Subject: Cassette for 200 mm wafers on film frames

We mount, dice and bond 200 mm wafers taped into steel film frames. We need an open-fronted cassette that carries 13 of these frames between machines, about 1,000 cassettes a year.

The frame is 296 mm in outside diameter, 276 across its four flats and 1.2 thick, with a 250 bore. With its wafer it weighs 0.22 kg. The machine's lift is a flat table with a nest for a footprint of 286.5 x 276 mm. The lowest frame must lie 12.5 mm above the table and the others at 12.7 mm pitch, each level true within 0.2 mm from 15 to 40 °C. A gripper works from the front. It may bring a frame in 1 mm low, and it tolerates 2.5 mm of sideways play.

Frames must be held as soon as the cassette is lifted, without anyone having to remember it, and be free once it stands on the table. While it is carried, a frame that is fully home may run forward 3 mm at most. Frames are sometimes left up to 8 mm short of home, and even then none may leave the cassette. For longer trips we also want a closure set by hand, worked by a gloved finger with under 10 N. When open, it must stay within the footprint.

One person carries the cassette in one hand. It should weigh no more than 4.5 kg empty and survive a 200 N lift without permanent set. Full cassettes are stored three high and must not slide off each other. Our shelves allow 240 mm for a single cassette.

The top wafer needs shielding from hands and falling dirt. The cassette lives in cleanroom air, meets drops of deionised water, and is wiped with isopropanol or washed in deionised water and blown dry. Grease is not allowed, and nothing may touch wafer or tape.

The designer's answer:

**What the nest and the frame leave free**

The nest gives me 286.5 mm of width and the frame's flats take 276, so 5.25 mm a side remains between flat and outer face. Guiding the flats on groove floors 4.4 mm from the outer face puts the floors 277.7 apart and gives 1.7 mm of sideways play.

Full, the cassette carries 13 × 0.22 = 2.9 kg, or 28 N. That is the load on whatever holds the frames when someone tips it forward.

The top frame lies 164.9 mm above the table. Unfilled polycarbonate grows about 65 µm per metre and degree, so from 20 to 40 °C that level rises 0.21 mm and the whole tolerance is gone. Aluminium moves 0.08 mm. Stainless steel would be steadier, but the two walls alone would weigh nearly 8 kg. In aluminium they weigh 2.6 kg.

I could screw separate ribs to thin walls, but then 26 ribs each add their own position error. I mill all grooves into a solid 12 mm wall of 6063-T6 from one zero. The grooves are 4.84 high and 7.6 deep, and open at both ends so that they drain. At the front they flare. Behind the 5 mm nose chamfer 1.2 mm of the flare's rise is left, which catches a frame that comes in low.

Two upright rear stops catch the round rim. A seated frame's front flat then stands 0.24 mm ahead of the walls.

**A lock that needs no hand**

The table is the one thing that always differs between standing and carried, so it works the lock. A comb slides in a channel in the left wall. Standing, its foot rests on the table and its gaps line up with the grooves. Lifted, it falls 6.35 mm, half a pitch, and a tooth stands across every slot. It has about 17 cm³ of aluminium, 46 g, so 0.45 N pulls it down. I therefore give it play all round and no spring.

The obvious place is the front edge, but the frame's corners are round. A tooth 3 mm proud of the ribs, with its stop face 13 mm behind the front edge, would let a frame run about 51 mm before touching it. With the channel's middle 57 mm back, the same tooth stands 0.54 mm ahead of a seated rim. With the frame pushed fully to the other side and the comb's plays added, the run is 2.4 mm.

A frame left short of home lies under the tooth tips and would prop the comb up. So I rebate the outer 6.5 mm of each tooth's underside by 1.2 mm, the thickness of a frame. The tips then land after 5.04 mm of fall, and the tooth roots already bar the other slots. On paper this works up to about 10 mm short.

A shoulder screw in a stepped slot ends the travel, with 0.6 mm to spare upward for an uneven table. Frames push the teeth against the channel's front wall, so the screw carries only the comb. The foot runs in a pocket that backs it both ways.

**A closure that disappears when open**

A hinged door would need parking room outside the nest, and a loose rod gets lost. I use a C of 3 mm half-hard 301 spring wire, pivoting in the right wall. Open, its long leg lies flush in a groove in the outer face. It swings 313 degrees round the front edge to stand before all 13 rims. There it rests 10 degrees past dead centre, so frames press it shut. A 0.5 mm notch holds it at each end. The wire is bent with a slight camber, which makes the arms pinch the wall.

**Carrying and stacking**

Handles outside the walls break the width. A fixed handle on top, with room for a gloved hand, would stand about 250 mm high, over the 240 mm, and would prevent stacking. So two U-shaped handles fold flat into the top plate, below the walls' top edges. Raised, they lean 26 degrees past upright against each other and make one grip over the middle.

At 200 N each handle takes 100 / cos 26.4° = 112 N along its legs. The grip is thinnest for its load in the inner finger scallops, where 56 N × 34 mm on a section modulus of 61 mm³ gives 31 MPa. 6061-T6 yields above 240.

The top plate is weakest where its blocks are cut away for the folded grips: 100 N × 67 mm on 354 mm³ is 19 MPa. The 3 mm handle pins are held on both sides of each leg: 56 N in the middle of a 12.5 mm span on 2.65 mm³ gives 66 MPa. Four M4 screws pass the load into the walls, 50 N each.

A 5 mm dowel in each wall's top enters a socket in the cassette above. The upper cassette's comb foot hangs in the widened mouth of the channel below, so the two upper cassettes of a stack stay locked.

A 2 mm sheet cover lies in a groove of each wall, above the top wafer. It is notched for the gate and clamped by four screws from the top edge. Two bottom bars, let into the walls, fix the spacing below and stay 0.5 mm off the table.

**Making a thousand a year**

The walls are sawn from flat bar, faced and milled. Pockets therefore have round corners. The top plate has one section along its length, so I have it extruded, then mill the grip gaps and ream the pin holes in line. Handles and comb are milled, the cover is laser cut, and bars and stops are sawn from stock flats. The lock screw is turned and the gate is bent on a CNC wire machine with one bend radius. Aluminium is anodised and steel passivated. Cap screws, countersunk screws and dowels are bought.

Assembly starts with a stacking pin and a rear stop in each wall. The comb drops into the left wall from above and gets its screw. Handles are pinned into the top plate. Then the walls are joined by top plate and bars and squared on a surface plate. The cover slides in from the rear and is clamped, a frame is tried in every slot, and the gate is hooked in below and sprung into its upper eye.

**Check against the request**

- Slot levels: expansion takes 0.08 of the 0.2 mm. The machining error is to be measured with a gauge frame.
- Footprint 286.5 x 276: met by the walls. The parked gate is flush with nothing to spare, and the 0.1 mm play in its eye can bring it out, so it must be made to park slightly deeper.
- Height: met, 210 mm over the stacking pins with handles folded. Let go, the raised handles prop each other up and must be folded by hand.
- Sideways play: met, 1.7 mm. Entry 1 mm low: met, 1.2 mm.
- Held when lifted, free on the table: met by the nominal geometry, but the hold rests on the thin overlap described below. To be proved by lifting and tilting each cassette.
- Run of a seated frame: met with all frames home, 2.4 mm, or 2.6 if the rear stops sit fully back in their channels. Missed while a frame left short props the comb: the others can then run about 15 mm, less with the gate shut. Before release the teeth must be made to yield singly, so that a short frame holds up only its own. The model doesn't have this yet: its teeth still move together as one comb. Whether such light teeth drop reliably has to be tested with a frame 8 mm short.
- Frame 8 mm short: not shown yet. The roots bar the slots up to about 10 mm, but overlap the other rims by only 0.5 mm, less broken corners and level errors. The bevel must change, as below. A frame further out props the comb open and must be pushed home first.
- Hand closure under 10 N: I estimate 3 to 7 N, to be tested.
- Empty mass: met, about 3.8 kg.
- 200 N lift: met by the stresses above, to be proof-loaded.
- Three high: met. The pins stand 5 mm into their sockets, and the walls carry the weight.
- Top wafer shielded: met. The notch at the front right corner starts 117 mm from the centre, outside the wafer.
- Washing, no grease, no contact with the wafer: met. Grooves and channel drain, the top plate holds water and must be tipped out and blown dry, and the ribs carry only the frame's outer edge. No contact with the tape: met if it is trimmed to 260 mm diameter or less, which is to be confirmed.

Some weak spots stay open. A fallen tooth overlaps only the upper 0.6 mm of a seated frame's edge, less the broken corners. Before release the 0.7 mm bevel under the stop faces must get shallower. Turned upside down, the comb slides open and only the gate holds. If the gate alone takes all 13 frames, 45 N wedges against its leg, which bows about 5 mm, so it retains the frames but does not keep the 3 mm. I have to ask the buyer whether a cassette is ever turned over. If so, the comb needs a catch and the gate a stiffer leg. The gate's wire also runs bare on anodised aluminium, and wear there has to be watched. Whether it sheds too much for the cleanroom is unknown: particles must be counted over repeated swings, and liners added if there are too many.

design.py (build123d, millimetres) builds the pieces and their assembly, and ends with product, the parts list, where each made piece names the folder of its shop programs. Its other words: bodies: what moves as one, the first standing still; joins: how the copies of a body hold; joints: a tree, each at 0 in the pose drawn; after: joints that move first; holds_by: the pair that keeps a setting, or hand, or load; lifted: off the floor for this move; flexible: thin and springy; stops: copies that meet at the end of a range; order: each copy with the way it comes from, and how far; show: about six seconds of the product at work; comes_out: pulls right out; prop: only held or worked on; carries: the load of its use; yearly: how many are made in a year; spec: the ratings, loads, sizes and flows of such a product.

FILE: design.py
"""Cassette for 13 film frames of 200 mm wafers, with a gravity lock and a wire gate."""
from math import acos, atan, cos, degrees, hypot, radians, sin, sqrt, tan

from build123d import *


WIDTH, DEPTH, HEIGHT, WALL = 286.5, 276, 205, 12  # edges are broken 0.3 or tumbled in making, and drawn sharp
OUTER, INNER, FRONT = WIDTH / 2, WIDTH / 2 - WALL, -DEPTH / 2
MIDDLE = OUTER - WALL / 2
LEFT, RIGHT = 1, -1  # a side plate lies with x = hand * depth, y = height, and its outer face at z = 0

# Frame slots for film frame 200: 277.7 between the floors, for flats of 276
SLOTS, PITCH, FIRST = 13, 12.7, 12.5
GROOVE, GROOVE_DEPTH = 4.84, 7.6
WEB = WALL - GROOVE_DEPTH
NOSE, FLARE = 5, (11, 2.2)  # lead-in at the front: 1.2 of its rise is left behind the nose, where a rim first meets the ribs
LEVELS = [FIRST + GROOVE / 2 + i * PITCH for i in range(SLOTS)]

# Stainless screws (ISO 4762, ISO 10642) and dowels (ISO 2338 m6)
M3, M3_CLEAR, M3_BORE, M3_HEAD, M3_SINK = 3, 3.4, 6, 3, 6.72
M4, M4_CLEAR, M4_BORE, M4_HEAD = 4, 4.5, 8, 4
PRESS = 0.02  # dowel holes are reamed so much under

# Cover, clamped on the ledge of a wide groove
LEDGE, COVER_GROOVE = 179.5, 13.5
COVER_T = 2
COVER_W, COVER_D, COVER_NOTCH, COVER_R = 277, 274, (85, -81), 4
SCOOP, SCOOP_R = 2, 40  # its edge clears the lock comb wherever it is clamped
CLAMP_IN, CLAMP_BORE, CLAMP_SCREW = 8, 4.5, 20  # the tips clamp while the heads are still 1 off their seats
CLAMP_Y = {LEFT: (-118, 118), RIGHT: (-73, 118)}

# Top plate
TOP_W, TOP_T, TOP_FLOOR, RAIL = 108, 13, 2.5, 4
BLOCK_Y, BLOCK_W, GRIP_GAP_X, GRIP_GAP = 29, 17, 80, 31
TOP_Z, TOP_SCREW_Z = HEIGHT - TOP_T, 198
TOP_SCREW, TOP_THREAD = 16, 12

# Handles
HANDLE_W, HANDLE_T, LEG, HANDLE_R = 98, 8, 9, 10
REACH, SLANT = 56.5, 3.5  # from the pivot to the middle of the grip's back, and the grip's angle
FINGER, CREST, SCALLOP, SCALLOP_R = 21, 11, 5, 7
HEEL_GAP = 0.6  # over the extruded floor
PIVOT_X, PIVOT_Z = 30, TOP_Z + TOP_FLOOR + HANDLE_T / 2 + HEEL_GAP
REST = degrees(atan(HEEL_GAP / (REACH + (HANDLE_W / 2 - HANDLE_R) * tan(radians(SLANT)))))  # a folded grip lies on the floor
PIN_D, PIN_L, PIN_EYE, EYE_SINK = 3, 24, 3.1, 4.5
PIN_HOLE = TOP_W / 2 - BLOCK_Y + BLOCK_W / 2  # through the block: a pin is driven on inward to free its handle

# Bottom bars
BAR_W, BAR_T, BAR_Y = 16, 4, (-14, 118)
BAR_LAP, BAR_R, BAR_PLAY = 9, 3, 0.5  # let into the walls from below
BAR_Z = 0.5  # only the walls stand on the machine
BAR_SEAT = BAR_Z + BAR_T
BAR_HOLES, BAR_SCREW, BAR_THREAD = 8, 8, 10.5

# Rear stops
STOP_W, STOP_T, STOP_Y, STOP_PLAY = 8, 12, 80, 0.4  # seated on the groove floors
STOP_FROM, STOP_TO, STOP_SCREW_Z, STOP_SCREW = FIRST + STOP_PLAY / 2, 178, (30, 156), 12

# Stacking
STACK_D, STACK_L, STACK_PROUD = 5, 12, 5
SOCKET_D, SOCKET_DEPTH, SOCKET_SINK = 5.5, 6, 7.5  # takes the pin of the cassette below

# Automatic lock: the table holds the comb level with the ribs; lifted, it drops half a pitch and bars every slot
LOCK_Y, CHANNEL_W, CHANNEL_DEPTH, CHANNEL_END, CHANNEL_R = -81, 13, 10, 6.5, 2.5
COMB_H, STROKE, BACK_WALL = 198, PITCH / 2, WALL - CHANNEL_DEPTH
CHANNEL_FLARE = (2, 0.6)  # lead-in of the ribs on both sides of the channel
MOUTH, MOUTH_H = 0.5, 8  # the channel's top is deeper: the foot of a stacked cassette hangs in it, and that one stays locked
COMB_PLAY, SIDE_PLAY, FLOAT = 0.1, 0.15, 0.3  # behind it, at each side, and inward: it falls even if it is bowed
OVERTRAVEL, COVER_RELIEF = 0.6, 1  # an uneven table does not load the screw or the cover
TOOTH_PROUD = 3  # of the ribs: the teeth fall 0.6 ahead of a seated rim
REBATE, REBATE_DEPTH = 1.2, 6.5  # under each tip: if the tips land on a frame that is up to 10 short of home, the roots still bar every slot
TOOTH_RELIEF, TOOTH_FLARE = 0.2, (3, 1)
TOOTH_BEVEL = (1.5, 0.7)  # below the square stop face: it slips off a rim that it just overlaps
COMB_W, COMB_BACK = CHANNEL_W - 2 * SIDE_PLAY, BACK_WALL + COMB_PLAY
COMB_T, SPINE, COMB_GAP = WALL + TOOTH_PROUD - COMB_BACK, WEB - COMB_PLAY - COMB_BACK, GROOVE + 2 * TOOTH_RELIEF
FOOT_W, FOOT_T, FOOT_TAPER, FOOT_H = 10, 6, 2.5, LEVELS[0] + COMB_GAP / 2
GUIDE_T, GUIDE_R = FOOT_T + 0.25, 1.6  # the pocket in the underside that backs the foot both ways
NOTCH_W, NOTCH_H = 7, CHANNEL_END + CHANNEL_R
LOCK_SCREW_Z, LOCK_HEAD_D, LOCK_HEAD = 174, 6, 0.8
SHOULDER_D, SEAT_D, SEAT, HEAD_SINK, SLOT_PLAY = 4.4, 4.5, 2, 1.2, 0.4  # the head runs below the outer face
SHOULDER = SEAT + COMB_BACK - HEAD_SINK + FLOAT
LOCK_SLOT_Z, LOCK_TRAVEL = LOCK_SCREW_Z + (OVERTRAVEL - STROKE) / 2, OVERTRAVEL + STROKE
LOCK_SLOT, HEAD_SLOT = (LOCK_TRAVEL + SHOULDER_D, SHOULDER_D + SLOT_PLAY), (LOCK_TRAVEL + LOCK_HEAD_D + SLOT_PLAY, LOCK_HEAD_D + SLOT_PLAY)
LOCK_THREAD, LOCK_HOLE, RELIEF_D, RELIEF, TIP, HEAD_EDGE = 5.5, 9.5, 2.3, 1.1, 0.4, 0.2
KEY, KEY_DEPTH, KEY_PILOT = 2.05, 1.8, 2.4

# Wire gate: it parks in the outer face, and swings round the front edge to stand before the frames
STEP_Y, UNDERCUT = -85, 4.3
PARK_W, PARK_DEPTH, PARK_R = 5, 3.3, 4
WIRE, BEND_R, GATE_Y, GATE_TOP, GATE_ANGLE = 3, 4.5, -118.5, 187, 159
GATE_EYE, GATE_IN, GATE_TIP, GATE_HOLE = 3.2, 5, 10.8, 11.6
GATE_CAMBER = 4  # degrees in the free long leg; fitted, it is straight and the arms pinch the wall
PAD_Z, PAD_L, PAD_R, DETENT, DETENT_L = 3.5, 20, 1.6, 0.5, 14  # the lower arm rides on a pad round its eye, and clicks into a notch at each end
SHUT_ANGLE, LAND = 129, WIRE / 2 + 0.05  # a land beside the notches stops it, 10 degrees past centre: frames press it shut
GATE_LOW, PARKED_X = PAD_Z - WIRE / 2, (WALL - WIRE) / 2
ARM = hypot(PARKED_X, STEP_Y - PARK_W / 2 - GATE_Y)
PARK_ANGLE = degrees(acos(PARKED_X / ARM))

# The load: film frame 200
FRAME_D, FRAME_FLATS, FRAME_BORE, FRAME_T, FRAME_SLOT = 296, 276, 250, 1.2, 10
FRAME_NOTCH_X, FRAME_NOTCH_Y = (-60.4, 63.5), -127
FRAME_Y = STOP_Y - STOP_W / 2 - sqrt((FRAME_D / 2) ** 2 - (OUTER - WEB - STOP_T) ** 2)
FRAME_Z = FIRST + (FRAME_SLOT - 1) * PITCH

UP = (Align.CENTER, Align.CENTER, Align.MIN)
DOWN = (Align.CENTER, Align.CENTER, Align.MAX)


def edge(y, z=WALL / 2, up=True):
    """The plane of a side plate's top or bottom edge, for holes that enter there."""
    return Plane((0, y, z), x_dir=(1, 0, 0), z_dir=(0, 1 if up else -1, 0))


def lead_in(x, way, flare):
    """Widens every groove toward an end at x, from which the groove runs on that way."""
    run, rise = flare
    with BuildSketch() as flares:
        with Locations([(x + way * run / 2, level) for level in LEVELS]):
            Trapezoid(GROOVE + 2 * rise, run, degrees(atan(run / rise)), rotation=-90 * way)
    return flares.sketch


def side_plate(hand):
    """What both walls have: grooves, lead-in, seats and screw holes."""
    front = hand * FRONT
    with BuildPart() as plate:
        Box(DEPTH, HEIGHT, WALL, align=(Align.CENTER, Align.MIN, Align.MIN))
        chamfer(plate.edges().filter_by(Axis.Y).group_by(Axis.Z)[-1].sort_by_distance((front, 0, 0))[0], NOSE)
        with BuildSketch(Plane.XY.offset(WEB)):
            with Locations([(0, level) for level in LEVELS]):
                Rectangle(DEPTH, GROOVE)
            add(lead_in(front, hand, FLARE))
            with Locations((0, LEDGE + COVER_GROOVE / 2)):
                Rectangle(DEPTH, COVER_GROOVE)
            with Locations((hand * STOP_Y, (FIRST + LEDGE) / 2)):
                Rectangle(STOP_W + STOP_PLAY, LEDGE - FIRST)
        extrude(amount=GROOVE_DEPTH, mode=Mode.SUBTRACT)
        # screws from the outer face
        with Locations([Location((y, TOP_SCREW_Z, 0), (180, 0, 0)) for y in (-BLOCK_Y, BLOCK_Y)]):
            CounterBoreHole(M4_CLEAR / 2, M4_BORE / 2, M4_HEAD)
        with Locations([Location((hand * STOP_Y, z, 0), (180, 0, 0)) for z in STOP_SCREW_Z]):
            CounterBoreHole(M3_CLEAR / 2, M3_BORE / 2, M3_HEAD)
        # top edge: cover screws and stacking pin
        with Locations(edge(HEIGHT, CLAMP_IN)), Locations([(hand * y, 0) for y in CLAMP_Y[hand]]):
            CounterBoreHole(M3 / 2, M3_BORE / 2, CLAMP_BORE, HEIGHT - LEDGE - COVER_GROOVE)
        with Locations(edge(HEIGHT)):
            Hole((STACK_D - PRESS) / 2, STACK_L - STACK_PROUD)
        # bottom edge: bar seats and stacking socket
        with BuildSketch(edge(0, WALL, up=False)):
            with Locations([(hand * y, 0) for y in BAR_Y]):
                RectangleRounded(BAR_W + BAR_PLAY, 2 * BAR_LAP, BAR_R)
        extrude(amount=-BAR_SEAT, mode=Mode.SUBTRACT)
        with Locations(edge(0, WALL - BAR_LAP / 2, up=False)), Locations([(hand * y, 0) for y in BAR_Y]):
            with GridLocations(BAR_HOLES, 0, 2, 1):
                Hole(M3 / 2, BAR_THREAD)
        with Locations(edge(0, up=False)):
            CounterSinkHole(SOCKET_D / 2, SOCKET_SINK / 2, SOCKET_DEPTH, 90)
    return plate.part


def make_left_plate():
    with BuildPart() as plate:
        add(side_plate(LEFT))
        for end, depth in ((CHANNEL_END, CHANNEL_DEPTH), (HEIGHT - MOUTH_H, CHANNEL_DEPTH + MOUTH)):  # the comb's channel, open at the top
            with BuildSketch(Plane.XY.offset(WALL)):
                with Locations((LOCK_Y, end)):
                    RectangleRounded(CHANNEL_W, HEIGHT, CHANNEL_R, align=(Align.CENTER, Align.MIN))
            extrude(amount=-depth, mode=Mode.SUBTRACT)
        with BuildSketch(Plane.XY.offset(WEB)):
            for s in (-1, 1):
                add(lead_in(LOCK_Y + s * CHANNEL_W / 2, s, CHANNEL_FLARE))
        extrude(amount=GROOVE_DEPTH, mode=Mode.SUBTRACT)
        with BuildSketch(edge(0, BACK_WALL, up=False)):  # the guide of its foot
            with Locations((LOCK_Y, GUIDE_T / 2)):
                RectangleRounded(CHANNEL_W, GUIDE_T, GUIDE_R)
        extrude(amount=-NOTCH_H, mode=Mode.SUBTRACT)
        with BuildSketch():  # the notch at its foot, and the stepped slot for its screw
            with Locations((LOCK_Y, 0)):
                RectangleRounded(NOTCH_W, 2 * NOTCH_H, CHANNEL_R)
            with Locations((LOCK_Y, LOCK_SLOT_Z)):
                SlotOverall(*LOCK_SLOT, rotation=90)
        extrude(amount=BACK_WALL, mode=Mode.SUBTRACT)
        with BuildSketch(), Locations((LOCK_Y, LOCK_SLOT_Z)):
            SlotOverall(*HEAD_SLOT, rotation=90)
        extrude(amount=HEAD_SINK, mode=Mode.SUBTRACT)
    return plate.part


def under_arm(angle, along, aside=0):
    """A point (x, z) of the right plate's underside, along and beside the gate's arm at that angle."""
    c, s = cos(radians(angle)), sin(radians(angle))
    return -GATE_Y - along * s - aside * c, WALL / 2 - along * c + aside * s


def land(parked, shut):
    """The two flanks that stop the lower arm, each so far from the eye."""
    half = (SHUT_ANGLE - PARK_ANGLE) / 2
    return [under_arm(PARK_ANGLE, parked, LAND), under_arm(PARK_ANGLE + half, LAND / sin(radians(half))), under_arm(SHUT_ANGLE, shut, -LAND)]


def make_right_plate():
    flanks = land(ARM, ARM)
    with BuildPart() as plate:
        add(side_plate(RIGHT))
        with BuildSketch(), Locations((-STEP_Y, LEDGE)):  # room for the gate's upper arm
            Rectangle(STEP_Y - FRONT, HEIGHT, align=Align.MIN)
        extrude(amount=WALL, mode=Mode.SUBTRACT)
        with BuildSketch():  # the groove in which the gate parks
            with Locations((-STEP_Y, 0)):
                Rectangle(PARK_W + PARK_R, LEDGE, align=Align.MIN)
            with Locations((PARK_W - STEP_Y, UNDERCUT)):
                RectangleRounded(DEPTH, LEDGE - UNDERCUT, PARK_R, align=Align.MIN, mode=Mode.SUBTRACT)
        extrude(amount=PARK_DEPTH, mode=Mode.SUBTRACT)
        for depth in (PAD_Z, UNDERCUT):  # room for the lower arm, deeper beyond the pad
            with BuildSketch(edge(0, 0, up=False)) as room:
                Polygon((flanks[0][0], 0), (-FRONT, 0), (-FRONT, flanks[2][1]), *flanks[::-1], align=None)
                if depth > PAD_Z:
                    with Locations((-GATE_Y, 0)):
                        Rectangle(PAD_L, DEPTH, mode=Mode.SUBTRACT)
                    fillet(room.vertices().sort_by_distance((-GATE_Y, WALL / 2, 0))[0], PAD_R)
            extrude(amount=-depth, mode=Mode.SUBTRACT)
        for angle in (PARK_ANGLE, SHUT_ANGLE):
            with Locations(Location((-GATE_Y, GATE_LOW + DETENT, WALL / 2), (0, 180 + angle, 0))):
                Cylinder(WIRE / 2, DETENT_L, align=UP, mode=Mode.SUBTRACT)
        with Locations(edge(LEDGE)), Locations((-GATE_Y, 0)):
            Hole(GATE_EYE / 2, GATE_IN)
        with Locations(edge(0, up=False)), Locations((-GATE_Y, 0)):
            CounterSinkHole(GATE_EYE / 2, PAD_Z + BEND_R, GATE_HOLE, 90)
    return plate.part


def top_section():
    with BuildSketch() as section:
        Rectangle(TOP_W, TOP_FLOOR, align=(Align.CENTER, Align.MIN))
        with GridLocations(TOP_W - RAIL, 0, 2, 1):
            Rectangle(RAIL, TOP_T, align=(Align.CENTER, Align.MIN))
        with GridLocations(2 * BLOCK_Y, 0, 2, 1):
            Rectangle(BLOCK_W, TOP_T, align=(Align.CENTER, Align.MIN))
    return section.sketch


def make_top_plate():
    with BuildPart() as plate:
        with BuildSketch(Plane.YZ):
            add(top_section())
        extrude(amount=INNER, both=True)
        with BuildSketch(Plane.XY.offset(TOP_FLOOR)):  # gaps for the folded grips
            with GridLocations(2 * GRIP_GAP_X, 2 * BLOCK_Y, 2, 2):
                Rectangle(GRIP_GAP, BLOCK_W)
        extrude(amount=TOP_T, mode=Mode.SUBTRACT)
        for s in (-1, 1):
            with Locations(Plane((0, s * TOP_W / 2, PIVOT_Z - TOP_Z), (1, 0, 0), (0, s, 0))), GridLocations(2 * PIVOT_X, 0, 2, 1):
                Hole((PIN_D - PRESS) / 2, PIN_HOLE)
            with Locations(Plane((s * INNER, 0, TOP_SCREW_Z - TOP_Z), (0, 1, 0), (s, 0, 0))), GridLocations(2 * BLOCK_Y, 0, 2, 1):
                Hole(M4 / 2, TOP_THREAD)
    return plate.part


def handle_outline():
    """Legs along x from the pivot, and a slanted grip with four finger scallops."""
    def grip(y, inward=0):
        return REACH + y * tan(radians(SLANT)) - inward, y

    half, inside, heel = HANDLE_W / 2, HANDLE_W / 2 - LEG, -HANDLE_T / 2
    corner = CREST - SCALLOP * (inside - FINGER) / (FINGER / 2)
    wave = [grip(i * FINGER / 2, CREST - SCALLOP * (i % 2)) for i in range(-2, 3)]
    with BuildSketch() as outline:
        Polygon((heel, -half), grip(-half), grip(half), (heel, half), align=None)
        fillet(outline.vertices().sort_by(Axis.X)[2:], HANDLE_R)
        Polygon((heel, -inside), grip(-inside, corner), *wave, grip(inside, corner), (heel, inside), align=None, mode=Mode.SUBTRACT)
        fillet([v for v in outline.vertices() if v.X > 0 and abs(v.Y) < inside + 0.1 and v.X < grip(v.Y, 1)[0]], SCALLOP_R)
    return outline.sketch


def make_handle():
    with BuildPart() as handle:
        with BuildSketch():
            add(handle_outline())
        extrude(amount=HANDLE_T / 2, both=True)
        with BuildSketch(Plane.XZ):  # round heels
            Rectangle(HANDLE_T / 2, HANDLE_T, align=(Align.MAX, Align.CENTER))
            Circle(HANDLE_T / 2, mode=Mode.SUBTRACT)
        extrude(amount=HANDLE_W / 2, both=True, mode=Mode.SUBTRACT)
        with Locations([Location((0, s * HANDLE_W / 2, 0), (-90 * s, 0, 0)) for s in (-1, 1)]):
            CounterSinkHole(PIN_EYE / 2, EYE_SINK / 2, LEG, 90)
    return handle.part


def make_cover():
    with BuildPart() as cover:
        with BuildSketch() as outline:
            Rectangle(COVER_W, COVER_D)
            with Locations(COVER_NOTCH):  # the gate swings through here
                Rectangle(COVER_W, COVER_D, align=(Align.MIN, Align.MAX), mode=Mode.SUBTRACT)
            fillet(outline.vertices(), COVER_R)
            with Locations((SCOOP - SCOOP_R - COVER_W / 2, LOCK_Y)):
                Circle(SCOOP_R, mode=Mode.SUBTRACT)
        extrude(amount=COVER_T)
    return cover.part


def make_bar():
    with BuildPart() as bar:
        with BuildSketch():
            RectangleRounded(2 * (INNER + BAR_LAP), BAR_W, BAR_R)
        extrude(amount=BAR_T)
        with Locations(Rot(180, 0, 0)), GridLocations(2 * INNER + BAR_LAP, BAR_HOLES, 2, 2):
            CounterSinkHole(M3_CLEAR / 2, M3_SINK / 2, counter_sink_angle=90)
    return bar.part


def make_stop():
    with BuildPart() as stop:
        Box(STOP_T, STOP_W, STOP_TO - STOP_FROM, align=UP)
        with Locations([Location((0, 0, z - STOP_FROM), (0, 90, 0)) for z in STOP_SCREW_Z]):
            Hole(M3 / 2)
    return stop.part


def comb_gap(rebate=0):
    """A gap's outline about its middle, from the front and back to it, run out past the comb's sides."""
    (run, rise), (nib, lift) = TOOTH_FLARE, TOOTH_BEVEL
    side, low, high = COMB_W / 2, -COMB_GAP / 2, COMB_GAP / 2 + rebate
    return [(-side - run, low - 2 * rise), (run - side, low), (side - run, low), (side + run, low - 2 * rise),
            (side + 2 * nib, high + 3 * lift), (side - nib, high), (run - side, high), (-side - run, high + 2 * rise)]


def make_comb():
    """Its back is at z = 0, its foot at y = 0, and its stop faces look toward +x."""
    with BuildPart() as comb:
        with BuildSketch():
            half = [(FOOT_W / 2, 0), (FOOT_W / 2, FOOT_H - FOOT_TAPER), (COMB_W / 2, FOOT_H), (COMB_W / 2, COMB_H)]
            Polygon(*half, *[(-x, y) for x, y in reversed(half)], align=None)
        extrude(amount=COMB_T)
        for floor, rebate in ((SPINE, 0), (COMB_T - REBATE_DEPTH, REBATE)):
            with BuildSketch(Plane.XY.offset(floor)), Locations([(0, level) for level in LEVELS]):
                Polygon(*comb_gap(rebate), align=None)
            extrude(amount=COMB_T, mode=Mode.SUBTRACT)
        with Locations((0, 0, FOOT_T)):
            Box(COMB_W, 2 * LEVELS[0], COMB_T, align=UP, mode=Mode.SUBTRACT)
        with Locations((0, LEDGE - COVER_RELIEF, SPINE)):  # only the spine passes the cover
            Box(COMB_W, HEIGHT, COMB_T, align=(Align.CENTER, Align.MIN, Align.MIN), mode=Mode.SUBTRACT)
        with Locations(Location((0, LOCK_SCREW_Z, 0), (180, 0, 0))):
            CounterBoreHole(M3 / 2, SEAT_D / 2, SEAT, LOCK_HOLE)
    return comb.part


def make_lock_screw():
    """Its shoulder seats in the comb at z = 0 and runs in the wall's slot."""
    top = SHOULDER + LOCK_HEAD
    with BuildPart() as screw:
        Cylinder(M3 / 2, LOCK_THREAD, align=DOWN)
        chamfer(screw.edges().sort_by(Axis.Z)[0], TIP)
        Cylinder(M3 / 2, RELIEF, align=DOWN, mode=Mode.SUBTRACT)
        Cylinder(RELIEF_D / 2, RELIEF, align=DOWN)
        Cylinder(SHOULDER_D / 2, SHOULDER, align=UP)
        with Locations((0, 0, SHOULDER)):
            Cylinder(LOCK_HEAD_D / 2, LOCK_HEAD, align=UP)
        chamfer(screw.edges().sort_by(Axis.Z)[-1], HEAD_EDGE)
        with Locations((0, 0, top)):
            Hole(KEY / 2, KEY_PILOT)
        with BuildSketch(Plane.XY.offset(top)):
            RegularPolygon(KEY / 2, 6, major_radius=False)
        extrude(amount=-KEY_DEPTH, mode=Mode.SUBTRACT)
    return screw.part


def make_gate():
    """A C of wire that turns about z; its arms pinch the wall, which draws the lower one into the notches."""
    with BuildPart() as gate:
        with BuildLine(Plane.XZ):
            FilletPolyline((0, LEDGE - GATE_IN), (0, GATE_TOP), (ARM, GATE_TOP), (ARM, GATE_LOW), (0, GATE_LOW), (0, GATE_TIP), radius=BEND_R)
        with BuildSketch(Plane.XY.offset(LEDGE - GATE_IN)):
            Circle(WIRE / 2)
        sweep()
    return gate.part


def make_frame():
    (left, right), y = FRAME_NOTCH_X, FRAME_NOTCH_Y
    deep = FRAME_D / 2 + y
    with BuildPart() as frame:
        with BuildSketch():
            Circle(FRAME_D / 2)
            Rectangle(FRAME_FLATS, FRAME_FLATS, mode=Mode.INTERSECT)
            Circle(FRAME_BORE / 2, mode=Mode.SUBTRACT)
            Polygon((left, y), (left, y - deep), (left + deep * tan(radians(60)), y - deep), align=None, mode=Mode.SUBTRACT)
            Polygon((right, y), (right - deep * tan(radians(30)), y - deep), (right + 2 * deep, y), align=None, mode=Mode.SUBTRACT)
        extrude(amount=FRAME_T)
    return frame.part


def make_cap_screw(d, length):
    head, key = {M3: (5.5, 2.5), M4: (7, 3)}[d]
    with BuildPart() as screw:
        Cylinder(head / 2, d, align=UP)
        chamfer(screw.edges().sort_by(Axis.Z)[-1], d / 10)
        Cylinder(d / 2, length, align=DOWN)
        with BuildSketch(Plane.XY.offset(d)):
            RegularPolygon(key / 2, 6, major_radius=False)
        extrude(amount=-0.55 * d, mode=Mode.SUBTRACT)
    return screw.part


def make_bar_screw():
    with BuildPart() as screw:
        Cone(M3 / 2, M3_SINK / 2, (M3_SINK - M3) / 2, align=DOWN)
        Cylinder(M3 / 2, BAR_SCREW, align=DOWN)
        with BuildSketch():
            RegularPolygon(1, 6, major_radius=False)
        extrude(amount=-1.3, mode=Mode.SUBTRACT)
    return screw.part


def make_dowel(d, length):
    with BuildPart() as dowel:
        Cylinder(d / 2, length, align=UP)
        chamfer(dowel.edges().filter_by(GeomType.CIRCLE), d / 10)
    return dowel.part


if __name__ == "__main__":
    handle, bar, stop, bar_screw = make_handle(), make_bar(), make_stop(), make_bar_screw()
    top_screw, stop_screw = make_cap_screw(M4, TOP_SCREW), make_cap_screw(M3, STOP_SCREW)
    cover_screw, pin, stack_pin = make_cap_screw(M3, CLAMP_SCREW), make_dowel(PIN_D, PIN_L), make_dowel(STACK_D, STACK_L)
    sides = (-1, 1)
    assembly = Compound(children=[
        Location((-OUTER, 0, 0), (90, 90, 0)) * make_left_plate(),  # Left side plate-1
        Location((OUTER, 0, 0), (90, -90, 0)) * make_right_plate(),  # Right side plate-1
        Location((0, 0, TOP_Z)) * make_top_plate(),  # Top plate-1
        Location((-PIVOT_X, 0, PIVOT_Z), (0, 180 - REST, 0)) * handle,  # Handle-1
        Location((PIVOT_X, 0, PIVOT_Z), (0, REST, 0)) * handle,  # Handle-2
        Location((0, 0, LEDGE)) * make_cover(),  # Cover-1
        Location((COMB_BACK - OUTER, LOCK_Y, 0), (90, 90, 0)) * make_comb(),  # Lock comb-1
        Location((COMB_BACK + SEAT - OUTER, LOCK_Y, LOCK_SCREW_Z), (0, -90, 0)) * make_lock_screw(),  # Lock screw-1
        Location((MIDDLE, GATE_Y, 0), (0, 0, GATE_ANGLE)) * make_gate(),  # Wire gate-1
        Location((0, FRAME_Y, FRAME_Z)) * make_frame(),  # Film frame-1
        *[Location((0, y, BAR_Z)) * bar for y in BAR_Y],  # Bottom bar
        *[Location((s * (OUTER - WEB - STOP_T / 2), STOP_Y, STOP_FROM)) * stop for s in sides],  # Rear stop
        *[Location((s * MIDDLE, 0, HEIGHT + STACK_PROUD - STACK_L)) * stack_pin for s in sides],  # Stacking pin
        *[Location((t * PIVOT_X, s * TOP_W / 2, PIVOT_Z), (90 * s, 0, 0)) * pin for s in sides for t in sides],  # Handle pin
        *[Location((s * (OUTER - M4_HEAD), t * BLOCK_Y, TOP_SCREW_Z), (0, 90 * s, 0)) * top_screw for s in sides for t in sides],  # Top screw
        *[Location((s * (OUTER - M3_HEAD), STOP_Y, z), (0, 90 * s, 0)) * stop_screw for s in sides for z in STOP_SCREW_Z],  # Stop screw
        *[Location((s * (OUTER - CLAMP_IN), y, LEDGE + COVER_T + CLAMP_SCREW)) * cover_screw for s in sides for y in CLAMP_Y[-s]],  # Cover screw
        *[Location((s * (INNER + BAR_LAP / 2), y + t * BAR_HOLES / 2, BAR_Z), (180, 0, 0)) * bar_screw for s in sides for y in BAR_Y for t in sides],  # Bar screw
    ])


def copies(name, first, last):
    return [f"{name}-{i}" for i in range(first, last + 1)]


LEFT_PLATE, RIGHT_PLATE = "Left side plate-1", "Right side plate-1"
PROFILE, BLACK, STEEL = "aluminium 6063-T6", "#26272b anodised aluminium", "stainless steel"
SHUT, PARKED = SHUT_ANGLE - GATE_ANGLE, PARK_ANGLE + 360 - GATE_ANGLE
LEAN = 168  # a handle alone falls over onto the long blocks

product = {
    "name": "8 inch wafer frame cassette, 13 slots, self-locking",
    "yearly": 1000,
    "pieces": {
        "Left side plate": {"folder": "left_plate", "material": PROFILE, "finish": BLACK},
        "Right side plate": {"folder": "right_plate", "material": PROFILE, "finish": BLACK},
        "Top plate": {"folder": "top_plate", "material": PROFILE, "finish": BLACK},
        "Handle": {"folder": "handle", "material": "aluminium 6061-T6", "finish": BLACK},
        "Cover": {"folder": "cover", "material": "aluminium 5052-H32", "finish": BLACK},
        "Bottom bar": {"folder": "bottom_bar", "material": PROFILE, "finish": BLACK},
        "Rear stop": {"folder": "rear_stop", "material": PROFILE, "finish": BLACK},
        "Lock comb": {"folder": "lock_comb", "material": "aluminium 6061-T6", "finish": BLACK,
                      "threads": [{"male": False, "d": M3, "pitch": 0.5, "from": [0, LOCK_SCREW_Z, SEAT], "to": [0, LOCK_SCREW_Z, LOCK_HOLE - 1]}]},
        "Lock screw": {"folder": "lock_screw", "material": "stainless steel 303", "finish": STEEL,
                       "threads": [{"male": True, "d": M3, "pitch": 0.5, "from": [0, 0, -RELIEF], "to": [0, 0, -LOCK_THREAD]}]},
        "Wire gate": {"folder": "wire_gate", "material": "stainless spring steel 301", "finish": STEEL, "flexible": True},
        "Film frame": {"bought": "film frame 200", "material": "stainless steel 420", "finish": STEEL, "prop": True},
        "Stacking pin": {"bought": f"ISO2338 {STACK_D}x{STACK_L}", "finish": STEEL},
        "Handle pin": {"bought": f"ISO2338 {PIN_D}x{PIN_L}", "finish": STEEL},
        "Top screw": {"bought": f"ISO4762 M4x{TOP_SCREW}", "finish": STEEL},
        "Stop screw": {"bought": f"ISO4762 M3x{STOP_SCREW}", "finish": STEEL},
        "Cover screw": {"bought": f"ISO4762 M3x{CLAMP_SCREW}", "finish": STEEL},
        "Bar screw": {"bought": f"ISO10642 M3x{BAR_SCREW}", "finish": STEEL},
    },
    "bodies": {"body": [LEFT_PLATE], "left handle": ["Handle-1"], "right handle": ["Handle-2"],
               "comb": ["Lock comb-1", "Lock screw-1"], "gate": ["Wire gate-1"], "frame": ["Film frame-1"]},
    # the lock screw (0.4 N m) and the four cover screws also take threadlocker
    "joins": [["Stacking pin-1", LEFT_PLATE, "press"], ["Stacking pin-2", RIGHT_PLATE, "press"],
              *[[pin, "Top plate-1", "press"] for pin in copies("Handle pin", 1, 4)]],
    "joints": [
        {"name": "left handle", "type": "hinge", "on": "body", "moves": "left handle", "at": [-PIVOT_X, 0, PIVOT_Z], "axis": [0, 1, 0], "range": [0, LEAN], "holds_by": "hand"},
        {"name": "right handle", "type": "hinge", "on": "body", "moves": "right handle", "at": [PIVOT_X, 0, PIVOT_Z], "axis": [0, -1, 0], "range": [0, LEAN], "holds_by": "hand"},
        {"name": "lock", "type": "slide", "on": "body", "moves": "comb", "at": [-MIDDLE, LOCK_Y, LOCK_SCREW_Z], "axis": [0, 0, -1], "range": [-OVERTRAVEL, STROKE], "lifted": True},
        {"name": "gate", "type": "hinge", "on": "body", "moves": "gate", "at": [MIDDLE, GATE_Y, LEDGE], "axis": [0, 0, 1], "range": [SHUT, PARKED], "holds_by": ["Wire gate-1", RIGHT_PLATE]},
        {"name": "frame", "type": "slide", "on": "body", "moves": "frame", "at": [0, FRAME_Y, FRAME_Z], "axis": [0, -1, 0], "range": [0, DEPTH], "comes_out": True, "after": {"gate": PARKED}},
    ],
    "stops": [
        {"joint": "left handle", "at": 0, "between": ["Handle-1", "Top plate-1"]},
        {"joint": "left handle", "at": LEAN, "between": ["Handle-1", "Top plate-1"]},
        {"joint": "right handle", "at": 0, "between": ["Handle-2", "Top plate-1"]},
        {"joint": "right handle", "at": LEAN, "between": ["Handle-2", "Top plate-1"]},
        {"joint": "lock", "at": -OVERTRAVEL, "between": ["Lock screw-1", LEFT_PLATE]},
        {"joint": "lock", "at": STROKE, "between": ["Lock screw-1", LEFT_PLATE]},
        {"joint": "gate", "at": SHUT, "between": ["Wire gate-1", RIGHT_PLATE]},
        {"joint": "gate", "at": PARKED, "between": ["Wire gate-1", RIGHT_PLATE]},
        *[{"joint": "frame", "at": 0, "between": ["Film frame-1", stop]} for stop in copies("Rear stop", 1, 2)],
    ],
    "order": [
        {"group": "top", "steps": [
            {"put": ["Top plate-1"]},
            {"put": ["Handle-1", "Handle-2"], "from": [0, 0, 1], "travel": 20},
            {"put": copies("Handle pin", 1, 2), "from": [0, -1, 0], "travel": 30},
            {"put": copies("Handle pin", 3, 4), "from": [0, 1, 0], "travel": 30}]},
        {"group": "right wall", "steps": [
            {"put": [RIGHT_PLATE]},
            {"put": ["Stacking pin-2"], "from": [0, 0, 1], "travel": 15},
            {"put": ["Rear stop-2"], "from": [-1, 0, 0], "travel": 15},
            {"put": copies("Stop screw", 3, 4), "from": [1, 0, 0], "travel": 20}]},
        {"put": [LEFT_PLATE]},
        {"put": ["Stacking pin-1"], "from": [0, 0, 1], "travel": 15},
        {"put": ["Rear stop-1"], "from": [1, 0, 0], "travel": 15},
        {"put": copies("Stop screw", 1, 2), "from": [-1, 0, 0], "travel": 20},
        {"put": ["Lock comb-1"], "from": [0, 0, 1], "travel": HEIGHT + 5},
        {"put": ["Lock screw-1"], "from": [-1, 0, 0], "travel": 15},
        {"put": ["@top"], "from": [1, 0, 0], "travel": 20},
        {"put": copies("Top screw", 1, 2), "from": [-1, 0, 0], "travel": 25},
        {"put": ["@right wall"], "from": [1, 0, 0], "travel": 30},
        {"put": copies("Top screw", 3, 4), "from": [1, 0, 0], "travel": 25},
        {"put": copies("Bottom bar", 1, 2), "from": [0, 0, -1], "travel": 15},
        {"put": copies("Bar screw", 1, 8), "from": [0, 0, -1], "travel": 15},
        {"put": ["Cover-1"], "from": [0, 1, 0], "travel": DEPTH + 5},
        {"put": copies("Cover screw", 1, 4), "from": [0, 0, 1], "travel": 30},
        {"put": ["Film frame-1"], "from": [0, -1, 0], "travel": DEPTH + 5},
        {"put": ["Wire gate-1"], "from": [0, -1, 0], "travel": 40},  # hooked in below, then sprung open into the upper eye
    ],
    "show": [
        {"move": {"gate": PARKED}, "seconds": 1.2},
        {"move": {"frame": 170}, "seconds": 1},
        {"move": {"frame": 0}, "seconds": 1},
        {"move": {"gate": SHUT}, "seconds": 1.2},
        {"move": {"left handle": 117, "right handle": 117}, "seconds": 1},
        {"move": {"lock": STROKE}, "seconds": 0.8},
    ],
    "carries": [{"on": [LEFT_PLATE, RIGHT_PLATE], "newtons": 160}],  # its frames, and two full cassettes stacked on it
    "spec": {"size": [WIDTH, DEPTH, HEIGHT + STACK_PROUD], "wafer": 200, "range_c": [15, 40],
             "mates": [[LEFT_PLATE, "frame slots 200"], [RIGHT_PLATE, "frame slots 200"]],
             "loads": [*[{"on": pin, "newtons": 50, "way": [0, 0, 1]} for pin in copies("Handle pin", 1, 4)],
                       *[{"on": f"Handle-{i}", "newtons": 110, "way": [s, 0, 0], "at": [s * (PIVOT_X + REACH - CREST), 0, PIVOT_Z]} for i, s in ((1, -1), (2, 1))]]},
}
